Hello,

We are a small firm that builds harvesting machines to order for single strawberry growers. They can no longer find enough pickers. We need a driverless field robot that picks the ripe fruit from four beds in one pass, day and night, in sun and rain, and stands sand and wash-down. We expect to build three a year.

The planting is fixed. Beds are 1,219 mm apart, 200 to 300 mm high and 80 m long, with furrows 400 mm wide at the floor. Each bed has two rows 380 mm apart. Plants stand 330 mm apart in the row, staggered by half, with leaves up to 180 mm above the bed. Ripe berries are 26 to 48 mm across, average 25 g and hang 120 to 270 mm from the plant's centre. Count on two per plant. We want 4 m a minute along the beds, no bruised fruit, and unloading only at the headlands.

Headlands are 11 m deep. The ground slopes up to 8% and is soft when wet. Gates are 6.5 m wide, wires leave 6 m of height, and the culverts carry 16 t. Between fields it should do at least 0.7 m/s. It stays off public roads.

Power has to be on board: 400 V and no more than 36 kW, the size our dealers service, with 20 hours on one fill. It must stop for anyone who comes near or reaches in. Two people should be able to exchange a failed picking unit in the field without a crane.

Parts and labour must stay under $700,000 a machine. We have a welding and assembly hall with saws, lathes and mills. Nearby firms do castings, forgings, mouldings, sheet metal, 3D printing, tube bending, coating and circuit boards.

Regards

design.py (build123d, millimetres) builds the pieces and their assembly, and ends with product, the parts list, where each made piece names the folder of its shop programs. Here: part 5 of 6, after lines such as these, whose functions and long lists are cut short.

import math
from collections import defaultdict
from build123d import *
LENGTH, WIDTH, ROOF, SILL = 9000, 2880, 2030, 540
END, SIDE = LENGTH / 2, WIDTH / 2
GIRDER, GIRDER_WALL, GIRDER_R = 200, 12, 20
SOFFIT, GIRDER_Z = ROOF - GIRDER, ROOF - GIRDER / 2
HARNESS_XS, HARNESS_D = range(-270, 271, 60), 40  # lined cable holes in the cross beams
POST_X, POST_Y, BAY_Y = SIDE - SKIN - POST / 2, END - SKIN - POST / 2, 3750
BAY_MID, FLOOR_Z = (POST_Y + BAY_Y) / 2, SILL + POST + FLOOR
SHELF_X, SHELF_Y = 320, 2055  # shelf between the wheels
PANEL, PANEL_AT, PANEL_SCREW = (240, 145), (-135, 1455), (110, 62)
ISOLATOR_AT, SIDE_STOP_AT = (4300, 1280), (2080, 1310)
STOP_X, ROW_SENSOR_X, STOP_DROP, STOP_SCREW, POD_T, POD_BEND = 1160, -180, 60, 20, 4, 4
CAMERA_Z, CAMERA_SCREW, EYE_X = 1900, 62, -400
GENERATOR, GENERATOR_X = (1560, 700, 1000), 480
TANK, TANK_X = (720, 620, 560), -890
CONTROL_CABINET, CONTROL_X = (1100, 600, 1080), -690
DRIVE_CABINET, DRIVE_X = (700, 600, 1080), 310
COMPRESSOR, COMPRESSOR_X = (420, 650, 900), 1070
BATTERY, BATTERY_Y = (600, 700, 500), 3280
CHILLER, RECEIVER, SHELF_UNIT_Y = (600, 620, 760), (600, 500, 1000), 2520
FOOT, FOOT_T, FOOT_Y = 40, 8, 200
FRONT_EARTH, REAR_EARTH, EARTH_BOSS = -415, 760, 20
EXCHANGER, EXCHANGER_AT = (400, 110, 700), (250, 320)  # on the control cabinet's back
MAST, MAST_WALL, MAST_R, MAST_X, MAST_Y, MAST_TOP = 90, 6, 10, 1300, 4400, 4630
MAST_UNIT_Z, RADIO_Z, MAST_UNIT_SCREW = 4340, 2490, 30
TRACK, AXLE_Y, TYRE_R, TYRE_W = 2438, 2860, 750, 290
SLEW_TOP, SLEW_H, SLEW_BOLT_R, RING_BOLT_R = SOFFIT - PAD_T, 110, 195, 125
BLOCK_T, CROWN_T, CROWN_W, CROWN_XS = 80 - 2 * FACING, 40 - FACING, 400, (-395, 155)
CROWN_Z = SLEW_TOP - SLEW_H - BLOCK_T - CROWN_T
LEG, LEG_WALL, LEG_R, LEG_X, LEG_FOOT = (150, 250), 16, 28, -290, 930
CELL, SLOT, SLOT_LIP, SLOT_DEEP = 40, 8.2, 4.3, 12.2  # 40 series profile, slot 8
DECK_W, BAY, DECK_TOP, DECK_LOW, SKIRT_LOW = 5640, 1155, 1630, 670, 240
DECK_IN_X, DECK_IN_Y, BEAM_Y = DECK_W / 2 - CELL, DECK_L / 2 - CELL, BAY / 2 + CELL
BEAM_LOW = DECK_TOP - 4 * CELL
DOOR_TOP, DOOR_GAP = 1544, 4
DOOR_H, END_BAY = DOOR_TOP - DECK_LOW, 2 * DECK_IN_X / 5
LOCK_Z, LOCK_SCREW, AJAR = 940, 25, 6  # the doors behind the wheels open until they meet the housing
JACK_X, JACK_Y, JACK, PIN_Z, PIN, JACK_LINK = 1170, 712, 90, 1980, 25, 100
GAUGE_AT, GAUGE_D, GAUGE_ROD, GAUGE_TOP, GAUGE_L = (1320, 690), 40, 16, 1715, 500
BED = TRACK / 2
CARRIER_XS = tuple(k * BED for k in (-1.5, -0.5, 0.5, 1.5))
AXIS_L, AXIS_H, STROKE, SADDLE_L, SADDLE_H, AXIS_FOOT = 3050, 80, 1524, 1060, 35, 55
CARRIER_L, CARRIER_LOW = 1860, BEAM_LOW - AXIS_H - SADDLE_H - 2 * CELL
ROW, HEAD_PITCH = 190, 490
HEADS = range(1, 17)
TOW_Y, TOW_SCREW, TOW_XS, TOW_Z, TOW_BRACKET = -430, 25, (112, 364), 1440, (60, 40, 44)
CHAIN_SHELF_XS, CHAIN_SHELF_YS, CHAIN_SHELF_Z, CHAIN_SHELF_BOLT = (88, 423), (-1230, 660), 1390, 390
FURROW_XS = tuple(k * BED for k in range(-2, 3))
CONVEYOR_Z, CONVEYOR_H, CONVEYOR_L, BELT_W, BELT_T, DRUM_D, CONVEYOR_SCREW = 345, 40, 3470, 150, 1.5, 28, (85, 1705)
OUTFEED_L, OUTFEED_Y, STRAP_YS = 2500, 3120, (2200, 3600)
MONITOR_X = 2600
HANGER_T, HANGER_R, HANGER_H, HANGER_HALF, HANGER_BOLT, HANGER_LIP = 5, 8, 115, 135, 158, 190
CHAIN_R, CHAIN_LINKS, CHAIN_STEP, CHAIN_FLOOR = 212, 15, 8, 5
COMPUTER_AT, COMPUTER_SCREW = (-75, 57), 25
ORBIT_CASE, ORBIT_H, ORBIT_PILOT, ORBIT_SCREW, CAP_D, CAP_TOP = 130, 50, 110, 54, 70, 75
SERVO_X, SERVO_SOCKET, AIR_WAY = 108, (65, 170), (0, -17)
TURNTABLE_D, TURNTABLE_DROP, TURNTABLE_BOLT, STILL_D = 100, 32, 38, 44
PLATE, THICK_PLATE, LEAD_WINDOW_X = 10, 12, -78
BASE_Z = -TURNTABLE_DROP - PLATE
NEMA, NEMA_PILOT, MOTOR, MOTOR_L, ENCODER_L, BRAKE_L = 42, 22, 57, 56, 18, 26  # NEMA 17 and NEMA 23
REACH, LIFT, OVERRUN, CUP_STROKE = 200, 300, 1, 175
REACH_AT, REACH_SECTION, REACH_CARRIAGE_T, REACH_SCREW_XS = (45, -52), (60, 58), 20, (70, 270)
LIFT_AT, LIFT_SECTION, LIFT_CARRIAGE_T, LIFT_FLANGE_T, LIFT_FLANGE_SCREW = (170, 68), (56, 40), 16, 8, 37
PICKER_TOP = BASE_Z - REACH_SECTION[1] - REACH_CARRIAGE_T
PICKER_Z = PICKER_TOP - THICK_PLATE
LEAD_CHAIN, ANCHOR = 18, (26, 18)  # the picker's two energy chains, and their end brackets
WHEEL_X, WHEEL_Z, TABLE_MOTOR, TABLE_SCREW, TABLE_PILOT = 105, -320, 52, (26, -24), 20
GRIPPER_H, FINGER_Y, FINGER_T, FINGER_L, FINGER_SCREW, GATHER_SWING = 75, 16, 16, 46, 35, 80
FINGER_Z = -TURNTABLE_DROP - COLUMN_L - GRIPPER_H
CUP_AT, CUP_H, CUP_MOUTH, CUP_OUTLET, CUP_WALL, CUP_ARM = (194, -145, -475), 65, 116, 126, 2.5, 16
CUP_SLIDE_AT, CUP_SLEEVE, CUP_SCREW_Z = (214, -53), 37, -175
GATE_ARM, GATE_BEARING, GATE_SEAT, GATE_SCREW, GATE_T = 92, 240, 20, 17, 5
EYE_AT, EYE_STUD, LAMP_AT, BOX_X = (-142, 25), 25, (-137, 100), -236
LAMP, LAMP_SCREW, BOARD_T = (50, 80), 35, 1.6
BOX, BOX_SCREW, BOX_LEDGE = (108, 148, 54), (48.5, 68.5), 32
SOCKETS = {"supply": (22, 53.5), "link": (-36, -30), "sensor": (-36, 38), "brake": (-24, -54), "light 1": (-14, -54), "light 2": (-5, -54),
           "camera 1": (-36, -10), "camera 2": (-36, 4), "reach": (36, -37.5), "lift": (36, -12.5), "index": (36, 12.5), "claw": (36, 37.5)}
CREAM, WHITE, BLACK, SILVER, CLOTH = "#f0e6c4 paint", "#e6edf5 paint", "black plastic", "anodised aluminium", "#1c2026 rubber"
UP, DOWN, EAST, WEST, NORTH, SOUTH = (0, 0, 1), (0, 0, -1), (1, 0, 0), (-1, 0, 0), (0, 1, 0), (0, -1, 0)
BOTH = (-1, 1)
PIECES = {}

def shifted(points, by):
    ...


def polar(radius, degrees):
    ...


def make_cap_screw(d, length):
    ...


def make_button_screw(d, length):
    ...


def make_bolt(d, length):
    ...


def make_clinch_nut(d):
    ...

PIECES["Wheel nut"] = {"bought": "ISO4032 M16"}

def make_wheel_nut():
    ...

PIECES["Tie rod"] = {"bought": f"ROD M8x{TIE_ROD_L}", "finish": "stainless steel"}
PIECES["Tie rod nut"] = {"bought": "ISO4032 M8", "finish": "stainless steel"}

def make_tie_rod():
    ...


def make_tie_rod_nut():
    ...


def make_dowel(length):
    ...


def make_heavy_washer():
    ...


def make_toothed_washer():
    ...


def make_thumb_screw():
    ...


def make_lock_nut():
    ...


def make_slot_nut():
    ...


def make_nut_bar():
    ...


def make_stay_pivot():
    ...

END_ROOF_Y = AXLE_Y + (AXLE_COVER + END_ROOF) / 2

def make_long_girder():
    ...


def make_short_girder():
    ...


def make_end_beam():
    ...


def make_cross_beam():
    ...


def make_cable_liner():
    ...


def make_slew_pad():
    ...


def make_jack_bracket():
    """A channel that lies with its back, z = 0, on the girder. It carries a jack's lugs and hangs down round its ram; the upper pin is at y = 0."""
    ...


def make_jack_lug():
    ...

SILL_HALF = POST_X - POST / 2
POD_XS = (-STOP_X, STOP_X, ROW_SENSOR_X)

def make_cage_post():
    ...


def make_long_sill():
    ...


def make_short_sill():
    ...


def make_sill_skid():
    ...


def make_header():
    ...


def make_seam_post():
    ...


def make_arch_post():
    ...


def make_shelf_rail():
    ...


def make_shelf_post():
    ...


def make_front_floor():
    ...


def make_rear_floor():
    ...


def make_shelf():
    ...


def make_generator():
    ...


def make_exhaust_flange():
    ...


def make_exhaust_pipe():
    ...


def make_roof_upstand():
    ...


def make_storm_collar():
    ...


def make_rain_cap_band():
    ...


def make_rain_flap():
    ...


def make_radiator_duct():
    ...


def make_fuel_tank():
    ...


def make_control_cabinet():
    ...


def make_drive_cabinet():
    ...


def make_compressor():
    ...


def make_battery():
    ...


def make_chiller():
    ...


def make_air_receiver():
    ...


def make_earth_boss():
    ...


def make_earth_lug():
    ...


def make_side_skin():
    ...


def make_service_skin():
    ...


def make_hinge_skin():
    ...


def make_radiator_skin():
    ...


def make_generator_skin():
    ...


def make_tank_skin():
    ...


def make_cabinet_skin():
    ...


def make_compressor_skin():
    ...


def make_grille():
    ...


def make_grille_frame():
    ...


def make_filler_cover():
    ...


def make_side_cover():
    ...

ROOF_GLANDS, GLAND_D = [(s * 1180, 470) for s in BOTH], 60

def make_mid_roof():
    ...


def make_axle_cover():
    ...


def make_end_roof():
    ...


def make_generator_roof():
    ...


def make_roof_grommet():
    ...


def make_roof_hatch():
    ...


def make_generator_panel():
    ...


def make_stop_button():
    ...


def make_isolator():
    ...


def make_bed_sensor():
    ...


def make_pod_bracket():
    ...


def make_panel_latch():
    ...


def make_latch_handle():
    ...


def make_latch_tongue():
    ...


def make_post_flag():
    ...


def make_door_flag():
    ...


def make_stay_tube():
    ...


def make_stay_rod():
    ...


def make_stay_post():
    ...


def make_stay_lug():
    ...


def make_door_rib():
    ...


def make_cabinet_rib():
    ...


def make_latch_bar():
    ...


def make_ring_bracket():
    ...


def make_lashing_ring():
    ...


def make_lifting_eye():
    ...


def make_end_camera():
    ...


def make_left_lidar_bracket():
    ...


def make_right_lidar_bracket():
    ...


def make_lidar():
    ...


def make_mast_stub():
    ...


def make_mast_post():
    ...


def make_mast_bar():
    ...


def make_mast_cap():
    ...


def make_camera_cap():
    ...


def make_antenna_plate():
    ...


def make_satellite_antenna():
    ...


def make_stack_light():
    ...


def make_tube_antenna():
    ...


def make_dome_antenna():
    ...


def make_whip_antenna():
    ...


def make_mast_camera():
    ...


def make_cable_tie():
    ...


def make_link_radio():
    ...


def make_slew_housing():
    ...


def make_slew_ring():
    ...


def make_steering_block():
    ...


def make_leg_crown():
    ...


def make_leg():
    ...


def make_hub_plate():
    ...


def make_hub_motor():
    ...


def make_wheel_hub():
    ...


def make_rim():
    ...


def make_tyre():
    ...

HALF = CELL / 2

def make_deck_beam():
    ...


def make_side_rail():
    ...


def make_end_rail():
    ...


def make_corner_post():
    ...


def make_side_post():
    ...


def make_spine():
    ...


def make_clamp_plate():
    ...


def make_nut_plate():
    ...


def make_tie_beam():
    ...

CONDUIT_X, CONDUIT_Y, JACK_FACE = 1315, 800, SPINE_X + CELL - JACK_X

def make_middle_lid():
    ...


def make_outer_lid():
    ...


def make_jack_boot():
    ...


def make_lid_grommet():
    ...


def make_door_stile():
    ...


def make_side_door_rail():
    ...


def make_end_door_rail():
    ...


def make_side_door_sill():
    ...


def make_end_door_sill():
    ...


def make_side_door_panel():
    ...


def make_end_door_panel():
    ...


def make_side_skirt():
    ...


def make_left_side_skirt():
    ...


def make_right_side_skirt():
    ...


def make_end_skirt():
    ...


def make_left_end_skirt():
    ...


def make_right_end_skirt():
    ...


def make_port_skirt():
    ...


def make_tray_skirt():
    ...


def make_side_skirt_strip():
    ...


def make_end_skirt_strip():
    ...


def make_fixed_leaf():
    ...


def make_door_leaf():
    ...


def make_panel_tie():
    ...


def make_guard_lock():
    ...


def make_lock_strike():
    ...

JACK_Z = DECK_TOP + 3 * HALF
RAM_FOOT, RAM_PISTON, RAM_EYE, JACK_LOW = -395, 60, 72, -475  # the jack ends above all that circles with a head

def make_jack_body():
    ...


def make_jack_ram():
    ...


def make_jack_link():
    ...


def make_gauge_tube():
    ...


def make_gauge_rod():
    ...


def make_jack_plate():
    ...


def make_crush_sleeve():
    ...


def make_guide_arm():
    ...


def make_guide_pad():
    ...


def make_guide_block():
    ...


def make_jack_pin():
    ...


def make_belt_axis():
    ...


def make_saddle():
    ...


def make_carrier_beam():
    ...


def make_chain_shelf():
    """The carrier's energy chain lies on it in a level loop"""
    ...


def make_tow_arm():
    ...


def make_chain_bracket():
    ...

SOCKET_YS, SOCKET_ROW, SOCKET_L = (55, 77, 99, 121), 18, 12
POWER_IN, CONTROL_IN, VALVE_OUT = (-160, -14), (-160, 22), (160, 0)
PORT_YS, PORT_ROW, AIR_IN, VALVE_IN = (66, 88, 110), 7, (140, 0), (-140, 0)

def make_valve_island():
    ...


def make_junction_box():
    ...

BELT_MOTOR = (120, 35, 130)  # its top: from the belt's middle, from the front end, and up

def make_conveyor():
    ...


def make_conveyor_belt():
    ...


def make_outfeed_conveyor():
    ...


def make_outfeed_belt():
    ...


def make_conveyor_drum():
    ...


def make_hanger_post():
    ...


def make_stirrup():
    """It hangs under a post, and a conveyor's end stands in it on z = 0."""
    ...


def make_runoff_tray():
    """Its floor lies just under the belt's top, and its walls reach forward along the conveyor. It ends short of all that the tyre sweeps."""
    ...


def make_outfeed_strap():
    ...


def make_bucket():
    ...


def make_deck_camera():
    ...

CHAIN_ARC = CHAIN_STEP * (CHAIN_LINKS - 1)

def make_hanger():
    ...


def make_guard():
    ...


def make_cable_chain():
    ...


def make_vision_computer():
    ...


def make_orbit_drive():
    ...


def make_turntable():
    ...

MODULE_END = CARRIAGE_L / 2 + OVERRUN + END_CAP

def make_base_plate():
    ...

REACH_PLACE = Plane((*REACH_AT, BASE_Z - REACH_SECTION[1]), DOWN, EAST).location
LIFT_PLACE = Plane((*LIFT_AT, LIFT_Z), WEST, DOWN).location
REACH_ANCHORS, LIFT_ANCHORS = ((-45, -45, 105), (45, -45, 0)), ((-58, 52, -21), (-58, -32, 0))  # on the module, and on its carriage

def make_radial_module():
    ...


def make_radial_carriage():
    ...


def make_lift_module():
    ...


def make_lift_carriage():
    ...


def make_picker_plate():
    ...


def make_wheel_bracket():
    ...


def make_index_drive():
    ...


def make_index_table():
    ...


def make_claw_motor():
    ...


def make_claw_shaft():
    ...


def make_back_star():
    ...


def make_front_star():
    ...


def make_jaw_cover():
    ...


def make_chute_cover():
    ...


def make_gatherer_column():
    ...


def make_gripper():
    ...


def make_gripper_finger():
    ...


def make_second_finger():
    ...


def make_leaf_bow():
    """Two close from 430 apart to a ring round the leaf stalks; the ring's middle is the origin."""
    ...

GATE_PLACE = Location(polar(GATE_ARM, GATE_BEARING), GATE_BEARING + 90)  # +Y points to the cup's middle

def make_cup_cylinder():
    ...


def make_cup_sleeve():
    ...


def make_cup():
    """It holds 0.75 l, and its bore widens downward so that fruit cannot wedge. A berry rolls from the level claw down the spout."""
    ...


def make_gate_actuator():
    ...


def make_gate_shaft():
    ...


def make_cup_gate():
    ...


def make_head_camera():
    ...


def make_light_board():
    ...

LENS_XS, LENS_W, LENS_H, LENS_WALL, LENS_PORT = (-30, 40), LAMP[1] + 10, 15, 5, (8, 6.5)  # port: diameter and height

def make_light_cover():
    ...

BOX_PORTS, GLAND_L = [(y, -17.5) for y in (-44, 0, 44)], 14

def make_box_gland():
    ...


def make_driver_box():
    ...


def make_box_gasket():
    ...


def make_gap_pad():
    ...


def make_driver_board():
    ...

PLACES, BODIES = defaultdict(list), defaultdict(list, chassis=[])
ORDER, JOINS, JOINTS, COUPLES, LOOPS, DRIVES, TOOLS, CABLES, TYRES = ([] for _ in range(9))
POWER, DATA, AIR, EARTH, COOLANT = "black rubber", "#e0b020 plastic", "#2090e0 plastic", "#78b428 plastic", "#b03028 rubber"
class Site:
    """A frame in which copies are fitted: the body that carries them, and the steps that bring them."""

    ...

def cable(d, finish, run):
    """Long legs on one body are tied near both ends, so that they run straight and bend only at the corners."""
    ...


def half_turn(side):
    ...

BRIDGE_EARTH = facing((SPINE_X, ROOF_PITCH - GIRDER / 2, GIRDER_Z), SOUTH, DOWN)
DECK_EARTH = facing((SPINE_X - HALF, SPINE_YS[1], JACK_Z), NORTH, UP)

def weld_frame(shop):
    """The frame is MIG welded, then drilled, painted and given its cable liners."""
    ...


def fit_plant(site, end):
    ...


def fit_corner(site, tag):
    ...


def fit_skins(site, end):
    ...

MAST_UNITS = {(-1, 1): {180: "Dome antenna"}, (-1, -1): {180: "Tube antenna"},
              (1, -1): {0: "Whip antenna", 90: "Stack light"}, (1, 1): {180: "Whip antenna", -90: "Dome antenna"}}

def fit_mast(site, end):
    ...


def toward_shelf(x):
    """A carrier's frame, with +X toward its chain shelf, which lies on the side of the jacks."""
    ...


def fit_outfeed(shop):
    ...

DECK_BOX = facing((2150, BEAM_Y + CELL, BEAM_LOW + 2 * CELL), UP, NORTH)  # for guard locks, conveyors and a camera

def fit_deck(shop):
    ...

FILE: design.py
def fit_all():
    shop = Site(Location(), "chassis", ORDER)
    weld_frame(shop)
    for end, tag in zip(BOTH, ("front", "rear")):
        fit_plant(shop.at(half_turn(end)), end)
        for s, side in zip(BOTH, ("left", "right")):
            fit_corner(shop.at(Pos(s * TRACK / 2, end * AXLE_Y) * half_turn(s)), f"{tag} {side}")
    fit_deck(shop)
    fit_outfeed(shop)
    for end in BOTH:
        fit_skins(shop.at(half_turn(end)), end)
        fit_mast(shop.at(half_turn(end)), end)
    wire_vehicle(shop)


# ---- Cables and air tubes: their ways inside are ----
UNDER_BEAMS, SOCKET_Y = SOFFIT - 40, END - GIRDER - CELL - SOCKET_L


def u_bend(first, second, way):
    """Half a circle between two legs, which bulges one way."""
    middle, half = (Vector(first) + Vector(second)) / 2, (Vector(first) - Vector(second)) / 2
    return [middle + half * c + Vector(way) * half.length * s for c, s in (polar(1, a) for a in range(0, 181, 30))]


def wire_head(site, n, side, along):
    orbit, reach, lift, cup = (site.on(f"{joint} {n}") for joint in ("orbit", "reach", "lift", "cup"))
    (cx, cz), cy, beam_z = COMPUTER_AT, HANGER_HALF + 22, HANGER_H + CELL

    def feed(end, k, x, y):
        """Along the carrier beam to a place over the hanger, from a socket of the junction box (end -1) or a port of the valve island (end 1)."""
        out, row = side * end, math.copysign(1, -end * along)
        lane, z = (PORT_YS[k] - ROW, beam_z + row * PORT_ROW) if end > 0 else (SOCKET_YS[k] - ROW, beam_z + row * SOCKET_ROW)
        start = side * (end * (CARRIER_L / 2 - SOCKET_L) - along)
        return site.run((lane, start, z), (lane, y + 110 * out, z), ((lane + x) / 2, y + 55 * out, beam_z + 12), (x, y + 14 * out, beam_z + 4), (x, y, beam_z - 25))

    def plug(socket, port, lane=0, lift=0):
        """From a socket of the driver board out through one of the glands."""
        (x, y), (port_y, port_z), wall = SOCKETS[socket], BOX_PORTS[port], BOX_X + BOX[0] / 2
        rise = [(BOX_X + x, y, BASE_Z - BOX_LEDGE + BOARD_T + 4), (BOX_X + min(x, 28), 0.8 * y + 0.2 * port_y, BASE_Z - 13)]
        return orbit.run(*rise, *[(wall + dx, port_y + lane, BASE_Z + port_z + lift) for dx in (-14, GLAND_L)])

    chain = lambda r, z: site.run(*[(*polar(r, k * CHAIN_ARC / 8.4), z) for k in range(-4, 5)], (88, 172, z + 8), (70, 130, z + 20))

    def through_anchors(first, second, anchors, bend, way, across, out):
        """From the fixed end bracket of an energy chain, round its bend, to the moving one; both sites are a module's frame."""
        inward = (Vector(anchors[1]) - Vector(anchors[0])).project_to_plane(Plane.XY).normalized()
        a, b = (Vector(at) + inward * s * out + inward.cross(Vector(UP)) * across for at, s in zip(anchors, BOTH))
        end, arc = Vector(0, 0, -way * ANCHOR[1] / 2), u_bend((a.X, a.Y, bend), (b.X, b.Y, bend), (0, 0, way))
        return first.run(a + end, *arc) + second.run(b + end) if way < 0 else first.run(a + end, a - end) + second.run(*arc, b + end)

    # The reach's chain rolls beside its module, and its bend is still 20 short of the fixed end at full reach. The lift's hangs behind its module.
    reach_chain = lambda across=0, out=0: through_anchors(orbit.at(REACH_PLACE), reach.at(REACH_PLACE), REACH_ANCHORS, -25, -1, across, out)
    lift_chain = lambda across=0: through_anchors(reach.at(LIFT_PLACE), lift.at(LIFT_PLACE), LIFT_ANCHORS, LIFT / 2 + 20, 1, across, 0)
    top, rim, lane = BASE_Z + PLATE + 3, TURNTABLE_D / 2, REACH_AT[1] + REACH_ANCHORS[0][1]

    def along_arm(y, across, out):
        """On top of the base plate, round its edge and into the reach's chain."""
        turn = [(178, y, top), (198, (y + lane) / 2 - 4, top - 3), (200, lane + across, -46), (186, lane + across, out - 55)]
        return orbit.run((20, y, top), *turn) + reach_chain(across, out)

    for k, x in enumerate((cx - 45, cx)):
        cable(6, (POWER, DATA)[k], feed(-1, k, x, cy) + site.run((x, cy, cz + 58)))
    cable(8, POWER, feed(-1, 3, -40, 0)[:3] + site.run((10, 0, SERVO_SOCKET[1]), (SERVO_SOCKET[0], 0, SERVO_SOCKET[1])))
    to_cap = lambda at, z: site.run((*polar(CAP_D / 2 + 35, at), z + 4), (*polar(CAP_D / 2, at), z))
    cable(6, POWER, feed(-1, 2, -75, -45) + site.run((-40, -80, 108), (10, -150, 100), (45, -195, 60), (85, -192, 26)) + chain(CHAIN_R - 5, 22) + to_cap(85, 62))
    cable(6, DATA, site.run((cx + 45, cy, cz + 58), (cx + 45, cy, cz + 75), (cx + 45, cy - 22, cz + 95), (-30, 95, cz + 60)) + to_cap(115, 64))
    for k, (socket, finish) in enumerate((("supply", POWER), ("link", DATA))):  # from the slip ring's turning side
        y = 7 * k - 3.5
        down = [(-rim, y, -17), (LEAD_WINDOW_X + 8, y, -17), (LEAD_WINDOW_X - 5, y, -30), (LEAD_WINDOW_X - 7, y, -46), (-104, y, -61 - 3 * k), (-128, 0, -61 - 6 * k)]
        cable(6, finish, orbit.run(*down) + plug(socket, 1, 0, -6 * k)[::-1])
    for socket in ("brake", "sensor"):  # cores that branch off inside the box
        cable(3, POWER, plug(socket, 2))
    motor = (REACH_PLACE * Pos(-REACH_SECTION[1] / 2, 0, -MODULE_END - MOTOR_L - ENCODER_L)).position
    cable(5, POWER, plug("reach", 0) + orbit.run((-125, REACH_AT[1], -66), motor))
    cable(LEAD_CHAIN, BLACK, reach_chain())
    cable(LEAD_CHAIN, BLACK, lift_chain())
    for k, (socket, across, out) in enumerate((("lift", -5, 0), ("index", 0, 5), ("claw", 5, 0))):  # tied in the end brackets, and loose in the chains
        y, under = 6 * k, PICKER_Z - 5
        up = [(-112, 46, -66 - y), (-84, 30, -66 - y), (LEAD_WINDOW_X + 3, 14 - y, -52), (LEAD_WINDOW_X + 5, 4 - y, -34), (-66, -22 - y, top), (-32, -56 - y, top)]
        lead = plug(socket, 2, 1, 6 - y) + orbit.run(*up) + along_arm(-65 - y, across, out)
        lead += reach.run((90, lane + 2, under - 6), (108 + y, -62, under), (112 + y, 80, under), (128 + y, 116, under + 2), (160, 122 + y / 2, PICKER_TOP + 8))
        if socket == "lift":
            x, face = LIFT_AT[0] + LIFT_SECTION[1] / 2, LIFT_AT[1] + MOTOR / 2
            cable(5, POWER, lead + reach.run((x - 4, face + 26, -88), (x, face + 16, -70), (x, face, -66)))
            continue
        x, z, tail = 219 + y, WHEEL_Z + TABLE_MOTOR * (socket == "index"), 208 if socket == "index" else 220
        over = u_bend((x, 36, -158), (x, 2, -158), UP)[1:]
        cable(5, POWER, lead + reach.run((206, 122, PICKER_TOP + 12), (x, 120, PICKER_TOP)) + lift_chain(y - 9) + lift.run(*over, (tail + 20, 0, z + 25), (tail + 12, 0, z + 3), (tail, 0, z)))
    for k, s in enumerate(BOTH, 1):
        lamp = lambda x: (LAMP_AT[0] + x, s * LAMP_AT[1], BASE_Z - LENS_PORT[1])
        cable(3, POWER, plug(f"camera {k}", 1, 6 * s) + orbit.run((EYE_AT[0], s * (EYE_AT[1] - 15), BASE_Z - 17)))
        cable(3, POWER, plug(f"light {k}", 1 + s, 6 * s) + orbit.run((-115, s * 52, -63), (-90, s * 66, -61), (-83, s * 90, -50), lamp(LENS_XS[1] + 4), lamp(LAMP[0] / 2 - 1)))
    down_column = [(*AIR_WAY, z) for z in (CAP_TOP + 12, CAP_TOP, -TURNTABLE_DROP, FINGER_Z + GRIPPER_H)]
    cable(4, AIR, feed(1, 0, -100, -10) + site.run((-60, -20, 118), (-14, -17, 108), *down_column))
    gate = (GATE_PLACE * Pos(0, 0, GATE_SEAT + 40)).position + Vector(CUP_AT)
    for k in (0, 1):  # to the cup's cylinder, and to its gate
        tube = feed(1, k + 1, 15 * k - 85, -30) + site.run((-35, -75, 114 + 5 * k), (10, -155, 106 + 5 * k), (45, -203, 62), (88, -200, 24 + 5 * k))
        cable(4, AIR, tube + chain(CHAIN_R + 5, 19 + 6 * k) + to_cap(65, 60 + 8 * k))
        tube = orbit.run(*[(*polar(rim + out, 12 * k - 112), top + 6) for out in (0, 12)]) + along_arm(-62 - 6 * k, 0, -5 * k)[1:] + reach.run((120, lane, -146))
        cable(4, AIR, tube + (reach.run((175, -105, -150), (190, -150, -200)) + cup.run((235, -200, -330), (225, -255, -420), (185, -262, -345), (150, -232, -335), (gate.X, gate.Y, gate.Z + 35), gate) if k
                              else reach.run((165, -70, -143), (CUP_SLIDE_AT[0] - CUP_SLEEVE / 2, CUP_SLIDE_AT[1] - 12, -143))))


def wire_deck(deck, s):
    """From one of the deck's two junction boxes to its side's camera, five guard locks, two height gauges and conveyors."""
    site, (x, y, z) = deck.at(half_turn(s)), (DECK_BOX * Pos(CELL + SOCKET_L, 0, 0)).position
    free = {way: [(x + way * u, z + t * SOCKET_ROW) for u in SOCKET_YS for t in BOTH] for way in BOTH}
    under, lock_top, wall_x, wall_y = BEAM_LOW - 15, LOCK_Z + 40, DECK_IN_X - 6, DECK_IN_Y - 6

    def socket(way):
        u, w = free[way].pop()
        return site.run((u, y, w), (u, y + 40, w), (u + 50 * way, y + 90, w))

    cable(6, DATA, socket(1) + site.run((MONITOR_X - 150, y + 80, 1500), (MONITOR_X - 110, 690, 1440), (MONITOR_X - 62, BEAM_Y + HALF, 1440)))
    for at in (BEAM_Y + HALF, BEAM_Y - HALF, -BEAM_Y - HALF):
        cable(6, POWER, socket(1) + site.run((wall_x - 110, y + 130, 1500), (wall_x - 40, y + 60, under), (wall_x - 20, at + 50, under), (wall_x, at, under - 60), (wall_x, at, lock_top)))
    lane, lock_x = CONDUIT_X + 60, 1.5 * END_BAY - DOOR_GAP - HALF
    to_end = lambda t: socket(-1) + site.run((lane + 90, y + 150, 1540), (lane, y + 150 + 110 * t, 1530 if t > 0 else under), (lane, t * 1550, 1530 if t > 0 else under))
    for t in BOTH:
        door = site.on(f"{'rear' if s * t > 0 else 'front'} door {3 + t}")
        cable(6, POWER, to_end(t) + site.run((lane + 80, t * 1740, 1500), (lock_x - 50, t * (wall_y - 10), 1480)) + door.run((lock_x, t * wall_y, 1400), (lock_x, t * wall_y, lock_top)))
    for t in BOTH:
        gauge, foot = (GAUGE_AT[0], t * GAUGE_AT[1]), GAUGE_TOP - GAUGE_L
        cable(5, DATA, socket(-1) + site.run((lane + 60, y + 150, 1540), (lane - 15, y + 110, under - 10), (lane - 15, gauge[1] + 60, under - 10), (lane - 15, gauge[1] + 50, foot + 40), (gauge[0] + 14, gauge[1], foot + 15)))
    for furrow in FURROW_XS[2:] if s > 0 else FURROW_XS[:2]:
        post, motor = furrow + CELL + 6, (furrow + BELT_MOTOR[0], BELT_MOTOR[1] - CONVEYOR_L / 2)
        way = math.copysign(1, post - s * lane)
        cable(6, POWER, to_end(-s) + deck.run((s * lane + 20 * way, -1700, 1490), (post - 20 * way, -1745, 1480), (post, -1780, 1400), (post, -1780, 830),
                                              (*motor, 730), (*motor, CONVEYOR_Z + BELT_MOTOR[2])))

def wire_vehicle(shop):
    deck, lanes = shop.on("deck"), list(HARNESS_XS)

    def harness(cabinet_x, lane, to_y):
        """From a gland on a cabinet through one row of holes in the cross beams."""
        x, top = lanes[lane], FLOOR_Z + CONTROL_CABINET[2] + 20
        return shop.run((cabinet_x + x, BAY_MID, top), (cabinet_x + x, BAY_MID, GIRDER_Z - 70), (x, BAY_Y + 300, GIRDER_Z), (x, BAY_Y + 130, GIRDER_Z), (x, to_y + 40, GIRDER_Z), (x, to_y, GIRDER_Z))

    cable(22, POWER, harness(DRIVE_X, 4, -BAY_Y - 170) + shop.run((100, -BAY_MID, 1750), (100, -BAY_MID, FLOOR_Z + 760)))
    for x0, x1 in ((DRIVE_X - 350, CONTROL_X + 550), (DRIVE_X + 350, COMPRESSOR_X - 210)):
        cable(16, POWER, shop.run((x0, BAY_MID, 1300), ((x0 + x1) / 2, BAY_MID, 1290), (x1, BAY_MID, 1300)))
    cable(28, POWER, shop.run((-200, BAY_MID - 300, 1400), (-200, 3450, 1380), (-210, BATTERY_Y, FLOOR_Z + BATTERY[2] + 20)))
    for d, finish, x in ((11, POWER, 30), (19, COOLANT, 90), (19, COOLANT, 150)):  # the chiller's supply, flow and return
        cable(d, finish, shop.run((x, BAY_MID - 300, 1600), (x, SHELF_UNIT_Y + 130, 1600), (x, SHELF_UNIT_Y, FLOOR_Z + CHILLER[2] + 20)))
    tail_y, tail_z = BAY_MID - CONTROL_CABINET[1] / 2 - EXCHANGER[1] - 25, FLOOR_Z + EXCHANGER_AT[1] + EXCHANGER[2] - 70
    for s in BOTH:  # flow and return of the control cabinet's heat exchanger
        tail, x = CONTROL_X + EXCHANGER_AT[0] + 30 * s, 30 * s - 120
        cable(19, COOLANT, shop.run((tail, tail_y, tail_z), (tail, tail_y - 100, tail_z), (x, 3250, 1600), (x, SHELF_UNIT_Y + 130, 1600), (x, SHELF_UNIT_Y, FLOOR_Z + CHILLER[2] + 20)))
    for y in (-BAY_MID - 30, -BAY_MID + 30):  # fuel feed and return
        cable(10, POWER, shop.run((-TANK_X - TANK[0] / 2, y, 760), (400, y, 740), (GENERATOR[0] / 2 - GENERATOR_X, y, 760)))
    receiver = shop.run((0, -SHELF_UNIT_Y, FLOOR_Z + RECEIVER[2]), (0, -SHELF_UNIT_Y, UNDER_BEAMS - 60))
    cable(16, AIR, receiver + shop.run((lanes[5], -2260, GIRDER_Z), (lanes[5], -2190, GIRDER_Z), (lanes[5], 3290, GIRDER_Z), (lanes[5] + 20, 3380, GIRDER_Z - 10),
                                       (600, 3560, UNDER_BEAMS - 40), (COMPRESSOR_X, 3660, 1520), (COMPRESSOR_X, BAY_MID - 325, 1500)))
    lug = lambda site: site.run((0, -42, 7.5), (0, -110, 7.5))
    cable(9, EARTH, lug(shop.at(BRIDGE_EARTH * Pos(0, 0, EARTH_BOSS))) + shop.run((700, 1080, 1880)) + deck.run((620, 1020, 1780), (700, 970, 1700)) + lug(deck.at(DECK_EARTH))[::-1])
    for s, side in zip(BOTH, ("left", "right")):
        lane = lambda k: k if s < 0 else len(lanes) - 1 - k
        for end, tag in zip(BOTH, ("front", "rear")):
            corner = shop.at(Pos(s * TRACK / 2, end * AXLE_Y) * half_turn(s))
            leg, way_z = corner.on(f"steer {tag} {side}"), CROWN_Z + CROWN_T + BLOCK_T / 2
            cable(12, POWER, harness(DRIVE_X, lane(0), end * AXLE_Y + 120) + corner.run((-600, 0, GIRDER_Z), (-100, 0, GIRDER_Z - 10), (-30, 0, SOFFIT))
                  + leg.run((-25, 0, way_z + 50), (-70, 0, way_z), (LEG_X + 45, 0, way_z), (LEG_X, 0, CROWN_Z + 30), (LEG_X, 0, CROWN_Z - 60), (LEG_X, 0, TYRE_R + 95)))
            cable(10, POWER, harness(DRIVE_X, lane(1), end * AXLE_Y + 120) + corner.run((-700, 0, 1800), (-450, 350, 1750), (-305, 400, SLEW_TOP - 55)))
            x, y = s * BED * (1 + s * end / 2), end * CONDUIT_Y
            shelf, carrier = deck.at(toward_shelf(x)), deck.at(toward_shelf(x), f"carrier {CARRIER_XS.index(x) + 1}")

            def drop(u, v):
                """From the bridge over the spine, in a slack loop, and down through a grommet in the lid."""
                return (shop.run((s * 600, y + 60, 1900), *[(s * out, y + end * (270 + u), z + v) for out, z in ((950, 1865), (1140, 1865), (1230, 1790))])
                        + deck.run(*[(s * (CONDUIT_X + u), y + v + end * dy, DECK_TOP + dz) for dy, dz in ((90, 100), (0, 20), (0, 5), (0, -55))]))

            trunk = lambda cabinet_x, k: harness(cabinet_x, lane(k), y + 200)
            (moving, fixed), gap, chain_z, beam_z = TOW_XS, abs(s * CONDUIT_X - x), CHAIN_SHELF_Z + TOW_BRACKET[2] / 2, CARRIER_LOW + CELL
            tow_z, bend, box = TOW_Z - TOW_BRACKET[2] / 2, TOW_Y + STROKE / 4 + 60, CARRIER_L / 2 - SOCKET_L
            loop = shifted([polar((fixed - moving) / 2, a) for a in range(0, 181, 30)], ((fixed + moving) / 2, bend))
            cable(40, BLACK, shelf.run((fixed, TOW_Y, chain_z), (fixed, TOW_Y + 60, chain_z), *[(*p, chain_z) for p in loop]) + carrier.run((moving, TOW_Y + 60, tow_z), (moving, TOW_Y, tow_z)))
            to_chain = lambda u: shelf.run((gap - 15, -860, 1512), ((gap + fixed) / 2, -920, 1505), (345 + u, -870, 1492), (330 + u, -770, 1440), (fixed + u, -540, chain_z), (fixed + u, TOW_Y, chain_z))
            from_chain = lambda u: carrier.run((moving + u, TOW_Y, tow_z), (moving + u, TOW_Y - 50, tow_z), (74, -570 + u, 1408), (72, -650 + u, 1372))
            cable(16, POWER, trunk(CONTROL_X, 2) + drop(-16, -10) + to_chain(-10))
            cable(10, POWER, trunk(CONTROL_X, 1) + drop(-14, 12) + to_chain(3))
            cable(10, AIR, receiver + shop.run((s * 60, -2350, UNDER_BEAMS), (s * 200, y - 150, UNDER_BEAMS)) + drop(18, -8) + to_chain(13))
            for d, u, (across, up) in ((16, -10, POWER_IN), (10, 3, CONTROL_IN)):
                cable(d, POWER, from_chain(u) + carrier.run((115, -740, beam_z + 35), (-across, 50 - box, beam_z + up), (-across, -box, beam_z + up)))
            cable(10, AIR, from_chain(13) + carrier.run((105, -700, beam_z + 40), (160, -680, beam_z + 20), (165, -600, beam_z), (AIR_IN[0], box - 100, beam_z), (AIR_IN[0], box, beam_z)))
            cable(6, POWER, carrier.run((-VALVE_OUT[0], -box, beam_z), (-VALVE_OUT[0], 0, beam_z), (VALVE_IN[0], box, beam_z)))
            aisle = s * (CONDUIT_X + 35)
            cable(8, POWER, trunk(DRIVE_X, 3) + drop(2, 14) + deck.run((aisle + s * 15, y + 30, 1470), (aisle + s * 15, y + 80, 1445), (aisle, 1260, 1445), ((aisle + x + 250) / 2, 1300, 1540),
                                                                      (x + 250, 1330, 1520), (x + 250, AXIS_L / 2 - 105, BEAM_LOW - 55)))
            cable(8, POWER, trunk(DRIVE_X, 3) + drop(2, -14) + deck.run((s * (JACK_X + 92), end * JACK_Y, 1460), (s * (JACK_X + 92), end * JACK_Y, JACK_Z + JACK_LOW + 200)))
            for d, k, way, socket, low in ((10, 1, (18, 10), CONTROL_IN, -45), (8, 0, (2, 0), POWER_IN, -22)) if end == s else ():
                inlet = deck.at(half_turn(s) * DECK_BOX * Pos(CELL + SOCKET_L, *socket))
                cable(d, POWER, trunk(CONTROL_X, k) + drop(*way) + inlet.run((60, 900, low), (150, 700, low + 15), (150, 80, 0), (70, 0, 0), (0, 0, 0)))
        wire_deck(deck, s)
    for end in BOTH:
        site = shop.at(half_turn(end))
        for d, lane, (x, up) in ((9, 5, CONTROL_IN), (8, 6, POWER_IN))[:1 + (end > 0)]:  # the rear one has 48 V too, for the outfeed
            feed = harness(CONTROL_X, lane, -BAY_Y - 170)
            cable(d, POWER, (feed if end < 0 else feed[:2]) + site.run((x, SOCKET_Y - 90, GIRDER_Z + up), (x, SOCKET_Y, GIRDER_Z + up)))
        wire_housing(site, end)


def wire_housing(site, end):
    face, back, under_bar = MAST_Y + MAST / 2 + 8, MAST_Y - MAST / 2 + 6, MAST_TOP - MAST - 10
    for s in BOTH:
        gx, gy = s * abs(ROOF_GLANDS[0][0]), END_ROOF_Y + ROOF_GLANDS[0][1]
        free = [(x, GIRDER_Z + t * SOCKET_ROW) for x in SOCKET_YS for t in BOTH]

        def socket():
            x, z = free.pop()
            return site.run((s * x, SOCKET_Y, z), (s * (x + 20), SOCKET_Y - 70, z), (s * (x + 100), SOCKET_Y - 90, z))

        up = lambda: socket() + site.run((0.92 * gx, gy - 20, GIRDER_Z - 20), (gx, gy, ROOF - 45), (gx, gy, ROOF), (gx, gy + 15, ROOF + 45))
        outer, inner, lamp = s * (MAST_X + MAST / 2 + 8), s * (MAST_X - MAST / 2 - 8), lambda t: (t * (MAST_X - 21), face + 22, MAST_UNIT_Z + 85)
        if s > 0:  # two leads climb this post under its ties, and one goes on along the bar
            cable(12, POWER, up() + site.run((outer + 8, MAST_Y - 80, 2170), (outer + 3, face - 17, 2400), (outer, face - 17, 2600), (outer, face - 17, 4250),
                                           (outer, face + 22, 4400), (s * (MAST_X + 21), *lamp(1)[1:])))
            cable(12, POWER, up() + site.run((inner - 12, back - 20, 2200), (inner, back, 2500), (inner, back, 2700), (inner - 2, back, 4300), (inner - 30, MAST_Y, 4470),
                                           (inner - 130, face - 17, under_bar - 12), (900, face - 17, under_bar), (420, face - 5, under_bar - 2), (310, face + 6, 4570),
                                           (270, face, MAST_TOP + 25), (200, MAST_Y, MAST_TOP + 35), (90, MAST_Y, MAST_TOP + 28)))
            cable(12, POWER, site.run(lamp(1), *[(x, face + 3, under_bar + dz) for x, dz in ((inner - 90, 0), (300, 6), (0, -6), (-300, 8), (90 - inner, 4))], lamp(-1)))
        else:
            cable(22, POWER, up() + site.run((-1130, END - 130, ROOF + 40), (-1020, END - 45, ROOF + 20), (-800, END - 35, ROOF + 14), (-380, END - 5, ROOF + 16),
                                           (-190, END + 28, 1990), (-55, END + 35, CAMERA_Z)))
        post = site.at(Pos(s * MAST_X, MAST_Y, MAST_UNIT_Z + 68))
        for turn in filter(None, MAST_UNITS[end, s]):  # round the post to its other units
            way = s * turn if turn == 180 else turn
            cable(6, POWER, post.run(*[(*polar(72, 90 + way * k), 0) for k in (0.06, 0.25, 0.5, 0.75, 0.94)]))
        if (end, s) == (-1, 1):
            cable(6, POWER, site.run(lamp(1), (MAST_X - 45, face + 20, MAST_UNIT_Z + 110), (MAST_X - 45, face + 5, MAST_TOP - 60), (MAST_X - 45, face - 5, MAST_TOP + 20), (MAST_X - 20, MAST_Y + 12, MAST_TOP + 12)))
        if (end, s) == (1, -1):
            cable(6, POWER, up() + site.run((inner, MAST_Y, RADIO_Z - 150), (inner, face + 4, RADIO_Z + 40), (s * (MAST_X - 8), face + 4, RADIO_Z + 68)))
        cable(8, POWER, up() + site.run((s * 1215, END - 50, ROOF + 22), (s * 1240, END + 16, ROOF - 5), (s * 1290, END + 20, 1950), (s * 1450, END + 42, 1915), (s * 1514, END + 52, 1891)))  # lidar
        x, y, z = s * (SILL_HALF - 25), POST_Y - 75, SILL - STOP_DROP
        wall = [(x, POST_Y - 10, level) for level in (UNDER_BEAMS - 90, FLOOR_Z + 100)]  # clear of the plant
        down = lambda: socket() + site.run((s * 1150, SOCKET_Y - 60, GIRDER_Z - 40), (s * 1200, SOCKET_Y, UNDER_BEAMS), *wall, (x, y, FLOOR_Z + 20), (x, y, SILL), (x, y, z + 25))
        for pod_x in (pod_x for pod_x in POD_XS if s * pod_x > 0):
            cable(6, POWER, down() + site.run((pod_x + s * 40, y + 10, z), (pod_x, END - 65, z), (pod_x, END - 21, z)))
        cable(6, POWER, socket() + site.run((s * 450, 3950, UNDER_BEAMS), (s * 450, 2250, UNDER_BEAMS), (s * 1340, 2160, UNDER_BEAMS - 20), (s * 1360, 2080, 1360), (s * (SIDE - 18), *SIDE_STOP_AT)))
    earth, side = (REAR_EARTH, DRIVE_X + DRIVE_CABINET[0] / 2) if end > 0 else (FRONT_EARTH, GENERATOR_X - GENERATOR[0] / 2)
    cable(9, EARTH, site.run((earth, BAY_MID + FOOT_Y - 42, FLOOR_Z + EARTH_BOSS + 7.5), (earth, BAY_MID + 110, FLOOR_Z + 35), (side, BAY_MID + 60, FLOOR_Z + 60)))
    if end > 0:
        motor = (BELT_MOTOR[0], OUTFEED_Y - OUTFEED_L / 2 + BELT_MOTOR[1])
        cable(6, POWER, socket() + site.run((SHELF_X, 3950, UNDER_BEAMS), (SHELF_X - 60, 2150, UNDER_BEAMS), (SHELF_X - 60, SHELF_Y, 1680), (SHELF_X - 60, SHELF_Y, 700),
                                           (*motor, 560), (*motor, CONVEYOR_Z + BELT_MOTOR[2])))
    else:
        along_door = site.on("generator door").run((1200, END - 45, 1600), (PANEL_AT[0] + 150, END - 45, 1600), (PANEL_AT[0] + 30, END - 85, 1490), (PANEL_AT[0], END - 35, PANEL_AT[1]))
        cable(8, POWER, site.run((-100, BAY_MID + 160, 1350), (-60, 4340, 1400), (100, 4400, 1600), (1230, 4380, 1610), (1300, 4420, 1605)) + along_door)  # by way of the hinge
        pole = lambda x: [(x, BATTERY_Y, FLOOR_Z + BATTERY[2] + 20), (x, BATTERY_Y + 120, 1320)]
        cable(10, POWER, site.run(*pole(-150), (-150, BAY_MID - 160, 1330)))
        for dz, start in ((-6, pole(-270)), (6, [(-220, BAY_MID, 1336)])):  # the battery's plus goes through the isolator
            cable(10, POWER, site.run(*start, (-900, 4150, 1300 + dz), (-1340, ISOLATOR_AT[0], 1285 + dz), (18 - SIDE, ISOLATOR_AT[0], ISOLATOR_AT[1] + dz)))


def heads(**values):
    """The same move on every head."""
    return {f"{joint} {n}": value for joint, value in values.items() for n in HEADS}


OVER_FURROW = round(-math.degrees(math.atan2(CUP_AT[1], CUP_AT[0] + REACH)), 1)  # the orbit that brings the cup, at full reach, over the buckets
OVER_SPOUT = 92  # the index at which a claw lets go, just above level


def opened(index, angle):
    """Both jaws of a claw part evenly from its place on the wheel."""
    return {"index": index + angle / 2, "claw": angle}


def rolled(distance):
    """While the vehicle rolls on, the carriers slide back as far, so that the heads stand over their plants."""
    return {"roll": distance, **{f"carrier {c}": distance - 700 for c in range(1, len(CARRIER_XS) + 1)}}


def steering(value):
    return {f"steer {end} {side}": value for end in ("front", "rear") for side in ("left", "right")}


def copies(name, piece):
    return [place * piece for place in PLACES[name]]


if __name__ == "__main__":
    fit_all()
    assembly = Compound(children=[
        *copies("Wheel nut", make_wheel_nut()),  # Wheel nut
        *copies("Tie rod", make_tie_rod()),  # Tie rod
        *copies("Tie rod nut", make_tie_rod_nut()),  # Tie rod nut
        *copies("Heavy washer", make_heavy_washer()),  # Heavy washer
        *copies("Toothed washer", make_toothed_washer()),  # Toothed washer
        *copies("Thumb screw", make_thumb_screw()),  # Thumb screw
        *copies("Lock nut", make_lock_nut()),  # Lock nut
        *copies("Slot nut", make_slot_nut()),  # Slot nut
        *copies("Nut bar", make_nut_bar()),  # Nut bar
        *copies("Stay pivot", make_stay_pivot()),  # Stay pivot
        *copies("Long girder", make_long_girder()),  # Long girder
        *copies("Short girder", make_short_girder()),  # Short girder
        *copies("End beam", make_end_beam()),  # End beam
        *copies("Cross beam", make_cross_beam()),  # Cross beam
        *copies("Cable liner", make_cable_liner()),  # Cable liner
        *copies("Slew pad", make_slew_pad()),  # Slew pad
        *copies("Jack bracket", make_jack_bracket()),  # Jack bracket
        *copies("Jack lug", make_jack_lug()),  # Jack lug
        *copies("Cage post", make_cage_post()),  # Cage post
        *copies("Long sill", make_long_sill()),  # Long sill
        *copies("Short sill", make_short_sill()),  # Short sill
        *copies("Sill skid", make_sill_skid()),  # Sill skid
        *copies("Header", make_header()),  # Header
        *copies("Seam post", make_seam_post()),  # Seam post
        *copies("Arch post", make_arch_post()),  # Arch post
        *copies("Shelf rail", make_shelf_rail()),  # Shelf rail
        *copies("Shelf post", make_shelf_post()),  # Shelf post
        *copies("Front floor", make_front_floor()),  # Front floor
        *copies("Rear floor", make_rear_floor()),  # Rear floor
        *copies("Shelf", make_shelf()),  # Shelf
        *copies("Generator", make_generator()),  # Generator
        *copies("Exhaust flange", make_exhaust_flange()),  # Exhaust flange
        *copies("Exhaust pipe", make_exhaust_pipe()),  # Exhaust pipe
        *copies("Roof upstand", make_roof_upstand()),  # Roof upstand
        *copies("Storm collar", make_storm_collar()),  # Storm collar
        *copies("Rain cap band", make_rain_cap_band()),  # Rain cap band
        *copies("Rain flap", make_rain_flap()),  # Rain flap
        *copies("Radiator duct", make_radiator_duct()),  # Radiator duct
        *copies("Fuel tank", make_fuel_tank()),  # Fuel tank
        *copies("Control cabinet", make_control_cabinet()),  # Control cabinet
        *copies("Drive cabinet", make_drive_cabinet()),  # Drive cabinet
        *copies("Compressor", make_compressor()),  # Compressor
        *copies("Battery", make_battery()),  # Battery
        *copies("Chiller", make_chiller()),  # Chiller
        *copies("Air receiver", make_air_receiver()),  # Air receiver
        *copies("Earth boss", make_earth_boss()),  # Earth boss
        *copies("Earth lug", make_earth_lug()),  # Earth lug
        *copies("Side skin", make_side_skin()),  # Side skin
        *copies("Service skin", make_service_skin()),  # Service skin
        *copies("Hinge skin", make_hinge_skin()),  # Hinge skin
        *copies("Radiator skin", make_radiator_skin()),  # Radiator skin
        *copies("Generator skin", make_generator_skin()),  # Generator skin
        *copies("Tank skin", make_tank_skin()),  # Tank skin
        *copies("Cabinet skin", make_cabinet_skin()),  # Cabinet skin
        *copies("Compressor skin", make_compressor_skin()),  # Compressor skin
        *copies("Grille", make_grille()),  # Grille
        *copies("Grille frame", make_grille_frame()),  # Grille frame
        *copies("Filler cover", make_filler_cover()),  # Filler cover
        *copies("Side cover", make_side_cover()),  # Side cover
        *copies("Mid roof", make_mid_roof()),  # Mid roof
        *copies("Axle cover", make_axle_cover()),  # Axle cover
        *copies("End roof", make_end_roof()),  # End roof
        *copies("Generator roof", make_generator_roof()),  # Generator roof
        *copies("Roof grommet", make_roof_grommet()),  # Roof grommet
        *copies("Roof hatch", make_roof_hatch()),  # Roof hatch
        *copies("Generator panel", make_generator_panel()),  # Generator panel
        *copies("Stop button", make_stop_button()),  # Stop button
        *copies("Isolator", make_isolator()),  # Isolator
        *copies("Bed sensor", make_bed_sensor()),  # Bed sensor
        *copies("Pod bracket", make_pod_bracket()),  # Pod bracket
        *copies("Panel latch", make_panel_latch()),  # Panel latch
        *copies("Latch handle", make_latch_handle()),  # Latch handle
        *copies("Latch tongue", make_latch_tongue()),  # Latch tongue
        *copies("Post flag", make_post_flag()),  # Post flag
        *copies("Door flag", make_door_flag()),  # Door flag
        *copies("Stay tube", make_stay_tube()),  # Stay tube
        *copies("Stay rod", make_stay_rod()),  # Stay rod
        *copies("Stay post", make_stay_post()),  # Stay post
        *copies("Stay lug", make_stay_lug()),  # Stay lug
        *copies("Door rib", make_door_rib()),  # Door rib
        *copies("Cabinet rib", make_cabinet_rib()),  # Cabinet rib
        *copies("Latch bar", make_latch_bar()),  # Latch bar
        *copies("Ring bracket", make_ring_bracket()),  # Ring bracket
        *copies("Lashing ring", make_lashing_ring()),  # Lashing ring
        *copies("Lifting eye", make_lifting_eye()),  # Lifting eye
        *copies("End camera", make_end_camera()),  # End camera
        *copies("Left lidar bracket", make_left_lidar_bracket()),  # Left lidar bracket
        *copies("Right lidar bracket", make_right_lidar_bracket()),  # Right lidar bracket
        *copies("Lidar", make_lidar()),  # Lidar
        *copies("Mast stub", make_mast_stub()),  # Mast stub
        *copies("Mast post", make_mast_post()),  # Mast post
        *copies("Mast bar", make_mast_bar()),  # Mast bar
        *copies("Mast cap", make_mast_cap()),  # Mast cap
        *copies("Camera cap", make_camera_cap()),  # Camera cap
        *copies("Antenna plate", make_antenna_plate()),  # Antenna plate
        *copies("Satellite antenna", make_satellite_antenna()),  # Satellite antenna
        *copies("Stack light", make_stack_light()),  # Stack light
        *copies("Tube antenna", make_tube_antenna()),  # Tube antenna
        *copies("Dome antenna", make_dome_antenna()),  # Dome antenna
        *copies("Whip antenna", make_whip_antenna()),  # Whip antenna
        *copies("Mast camera", make_mast_camera()),  # Mast camera
        *copies("Cable tie", make_cable_tie()),  # Cable tie
        *copies("Link radio", make_link_radio()),  # Link radio
        *copies("Slew housing", make_slew_housing()),  # Slew housing
        *copies("Slew ring", make_slew_ring()),  # Slew ring
        *copies("Steering block", make_steering_block()),  # Steering block
        *copies("Leg crown", make_leg_crown()),  # Leg crown
        *copies("Leg", make_leg()),  # Leg
        *copies("Hub plate", make_hub_plate()),  # Hub plate
        *copies("Hub motor", make_hub_motor()),  # Hub motor
        *copies("Wheel hub", make_wheel_hub()),  # Wheel hub
        *copies("Rim", make_rim()),  # Rim
        *copies("Tyre", make_tyre()),  # Tyre
        *copies("Deck beam", make_deck_beam()),  # Deck beam
        *copies("Side rail", make_side_rail()),  # Side rail
        *copies("End rail", make_end_rail()),  # End rail
        *copies("Corner post", make_corner_post()),  # Corner post
        *copies("Side post", make_side_post()),  # Side post
        *copies("Spine", make_spine()),  # Spine
        *copies("Clamp plate", make_clamp_plate()),  # Clamp plate
        *copies("Nut plate", make_nut_plate()),  # Nut plate
        *copies("Tie beam", make_tie_beam()),  # Tie beam
        *copies("Middle lid", make_middle_lid()),  # Middle lid
        *copies("Outer lid", make_outer_lid()),  # Outer lid
        *copies("Jack boot", make_jack_boot()),  # Jack boot
        *copies("Lid grommet", make_lid_grommet()),  # Lid grommet
        *copies("Door stile", make_door_stile()),  # Door stile
        *copies("Side door rail", make_side_door_rail()),  # Side door rail
        *copies("End door rail", make_end_door_rail()),  # End door rail
        *copies("Side door sill", make_side_door_sill()),  # Side door sill
        *copies("End door sill", make_end_door_sill()),  # End door sill
        *copies("Side door panel", make_side_door_panel()),  # Side door panel
        *copies("End door panel", make_end_door_panel()),  # End door panel
        *copies("Side skirt", make_side_skirt()),  # Side skirt
        *copies("Left side skirt", make_left_side_skirt()),  # Left side skirt
        *copies("Right side skirt", make_right_side_skirt()),  # Right side skirt
        *copies("End skirt", make_end_skirt()),  # End skirt
        *copies("Left end skirt", make_left_end_skirt()),  # Left end skirt
        *copies("Right end skirt", make_right_end_skirt()),  # Right end skirt
        *copies("Port skirt", make_port_skirt()),  # Port skirt
        *copies("Tray skirt", make_tray_skirt()),  # Tray skirt
        *copies("Side skirt strip", make_side_skirt_strip()),  # Side skirt strip
        *copies("End skirt strip", make_end_skirt_strip()),  # End skirt strip
        *copies("Fixed leaf", make_fixed_leaf()),  # Fixed leaf
        *copies("Door leaf", make_door_leaf()),  # Door leaf
        *copies("Panel tie", make_panel_tie()),  # Panel tie
        *copies("Guard lock", make_guard_lock()),  # Guard lock
        *copies("Lock strike", make_lock_strike()),  # Lock strike
        *copies("Jack body", make_jack_body()),  # Jack body
        *copies("Jack ram", make_jack_ram()),  # Jack ram
        *copies("Jack link", make_jack_link()),  # Jack link
        *copies("Gauge tube", make_gauge_tube()),  # Gauge tube
        *copies("Gauge rod", make_gauge_rod()),  # Gauge rod
        *copies("Jack plate", make_jack_plate()),  # Jack plate
        *copies("Crush sleeve", make_crush_sleeve()),  # Crush sleeve
        *copies("Guide arm", make_guide_arm()),  # Guide arm
        *copies("Guide pad", make_guide_pad()),  # Guide pad
        *copies("Guide block", make_guide_block()),  # Guide block
        *copies("Jack pin", make_jack_pin()),  # Jack pin
        *copies("Belt axis", make_belt_axis()),  # Belt axis
        *copies("Saddle", make_saddle()),  # Saddle
        *copies("Carrier beam", make_carrier_beam()),  # Carrier beam
        *copies("Chain shelf", make_chain_shelf()),  # Chain shelf
        *copies("Tow arm", make_tow_arm()),  # Tow arm
        *copies("Chain bracket", make_chain_bracket()),  # Chain bracket
        *copies("Valve island", make_valve_island()),  # Valve island
        *copies("Junction box", make_junction_box()),  # Junction box
        *copies("Conveyor", make_conveyor()),  # Conveyor
        *copies("Conveyor belt", make_conveyor_belt()),  # Conveyor belt
        *copies("Outfeed conveyor", make_outfeed_conveyor()),  # Outfeed conveyor
        *copies("Outfeed belt", make_outfeed_belt()),  # Outfeed belt
        *copies("Conveyor drum", make_conveyor_drum()),  # Conveyor drum
        *copies("Hanger post", make_hanger_post()),  # Hanger post
        *copies("Stirrup", make_stirrup()),  # Stirrup
        *copies("Runoff tray", make_runoff_tray()),  # Runoff tray
        *copies("Outfeed strap", make_outfeed_strap()),  # Outfeed strap
        *copies("Bucket", make_bucket()),  # Bucket
        *copies("Deck camera", make_deck_camera()),  # Deck camera
        *copies("Hanger", make_hanger()),  # Hanger
        *copies("Guard", make_guard()),  # Guard
        *copies("Cable chain", make_cable_chain()),  # Cable chain
        *copies("Vision computer", make_vision_computer()),  # Vision computer
        *copies("Orbit drive", make_orbit_drive()),  # Orbit drive
        *copies("Turntable", make_turntable()),  # Turntable
        *copies("Base plate", make_base_plate()),  # Base plate
        *copies("Radial module", make_radial_module()),  # Radial module
        *copies("Radial carriage", make_radial_carriage()),  # Radial carriage
        *copies("Lift module", make_lift_module()),  # Lift module
        *copies("Lift carriage", make_lift_carriage()),  # Lift carriage
        *copies("Picker plate", make_picker_plate()),  # Picker plate
        *copies("Wheel bracket", make_wheel_bracket()),  # Wheel bracket
        *copies("Index drive", make_index_drive()),  # Index drive
        *copies("Index table", make_index_table()),  # Index table
        *copies("Claw motor", make_claw_motor()),  # Claw motor
        *copies("Claw shaft", make_claw_shaft()),  # Claw shaft
        *copies("Back star", make_back_star()),  # Back star
        *copies("Front star", make_front_star()),  # Front star
        *copies("Jaw cover", make_jaw_cover()),  # Jaw cover
        *copies("Chute cover", make_chute_cover()),  # Chute cover
        *copies("Gatherer column", make_gatherer_column()),  # Gatherer column
        *copies("Gripper", make_gripper()),  # Gripper
        *copies("Gripper finger", make_gripper_finger()),  # Gripper finger
        *copies("Second finger", make_second_finger()),  # Second finger
        *copies("Leaf bow", make_leaf_bow()),  # Leaf bow
        *copies("Cup cylinder", make_cup_cylinder()),  # Cup cylinder
        *copies("Cup sleeve", make_cup_sleeve()),  # Cup sleeve
        *copies("Cup", make_cup()),  # Cup
        *copies("Gate actuator", make_gate_actuator()),  # Gate actuator
        *copies("Gate shaft", make_gate_shaft()),  # Gate shaft
        *copies("Cup gate", make_cup_gate()),  # Cup gate
        *copies("Head camera", make_head_camera()),  # Head camera
        *copies("Light board", make_light_board()),  # Light board
        *copies("Light cover", make_light_cover()),  # Light cover
        *copies("Box gland", make_box_gland()),  # Box gland
        *copies("Driver box", make_driver_box()),  # Driver box
        *copies("Box gasket", make_box_gasket()),  # Box gasket
        *copies("Gap pad", make_gap_pad()),  # Gap pad
        *copies("Driver board", make_driver_board()),  # Driver board
        *copies("Clinch nut M5", make_clinch_nut(5)),  # Clinch nut M5
        *copies("Clinch nut M6", make_clinch_nut(6)),  # Clinch nut M6
        *copies("Bolt M8x20", make_bolt(8, 20)),  # Bolt M8x20
        *copies("Bolt M10x20", make_bolt(10, 20)),  # Bolt M10x20
        *copies("Bolt M12x20", make_bolt(12, 20)),  # Bolt M12x20
        *copies("Bolt M12x25", make_bolt(12, 25)),  # Bolt M12x25
        *copies("Button screw M5x10", make_button_screw(5, 10)),  # Button screw M5x10
        *copies("Button screw M5x12", make_button_screw(5, 12)),  # Button screw M5x12
        *copies("Button screw M5x35", make_button_screw(5, 35)),  # Button screw M5x35
        *copies("Button screw M5x45", make_button_screw(5, 45)),  # Button screw M5x45
        *copies("Button screw M6x12", make_button_screw(6, 12)),  # Button screw M6x12
        *copies("Button screw M6x16", make_button_screw(6, 16)),  # Button screw M6x16
        *copies("Button screw M6x35", make_button_screw(6, 35)),  # Button screw M6x35
        *copies("Button screw M8x16", make_button_screw(8, 16)),  # Button screw M8x16
        *copies("Button screw M8x25", make_button_screw(8, 25)),  # Button screw M8x25
        *copies("Button screw M8x45", make_button_screw(8, 45)),  # Button screw M8x45
        *copies("Button screw M8x55", make_button_screw(8, 55)),  # Button screw M8x55
        *copies("Cap screw M3x8", make_cap_screw(3, 8)),  # Cap screw M3x8
        *copies("Cap screw M3x10", make_cap_screw(3, 10)),  # Cap screw M3x10
        *copies("Cap screw M4x12", make_cap_screw(4, 12)),  # Cap screw M4x12
        *copies("Cap screw M4x20", make_cap_screw(4, 20)),  # Cap screw M4x20
        *copies("Cap screw M4x50", make_cap_screw(4, 50)),  # Cap screw M4x50
        *copies("Cap screw M6x20", make_cap_screw(6, 20)),  # Cap screw M6x20
        *copies("Cap screw M8x16", make_cap_screw(8, 16)),  # Cap screw M8x16
        *copies("Cap screw M8x20", make_cap_screw(8, 20)),  # Cap screw M8x20
        *copies("Cap screw M8x40", make_cap_screw(8, 40)),  # Cap screw M8x40
        *copies("Cap screw M8x60", make_cap_screw(8, 60)),  # Cap screw M8x60
        *copies("Cap screw M8x65", make_cap_screw(8, 65)),  # Cap screw M8x65

        *copies("Cap screw M8x100", make_cap_screw(8, 100)),  # Cap screw M8x100
        *copies("Cap screw M8x140", make_cap_screw(8, 140)),  # Cap screw M8x140
        *copies("Cap screw M12x110", make_cap_screw(12, 110)),  # Cap screw M12x110
        *copies("Cap screw M16x40", make_cap_screw(16, 40)),  # Cap screw M16x40
        *copies("Cap screw M16x70", make_cap_screw(16, 70)),  # Cap screw M16x70
        *copies("Cap screw M16x150", make_cap_screw(16, 150)),  # Cap screw M16x150
        *copies("Dowel 20x40", make_dowel(40)),  # Dowel 20x40
        *copies("Dowel 20x140", make_dowel(140)),  # Dowel 20x140
    ])
    product = {
        "name": "Strawberry harvesting field robot",
        "yearly": 3,
        "pieces": PIECES,
        "bodies": BODIES,
        "joins": JOINS,
        "joints": JOINTS,
        "loops": LOOPS,
        "couples": COUPLES,
        "drives": DRIVES,
        "tools": TOOLS,
        "rolls": {"along": SOUTH, "wheels": TYRES},
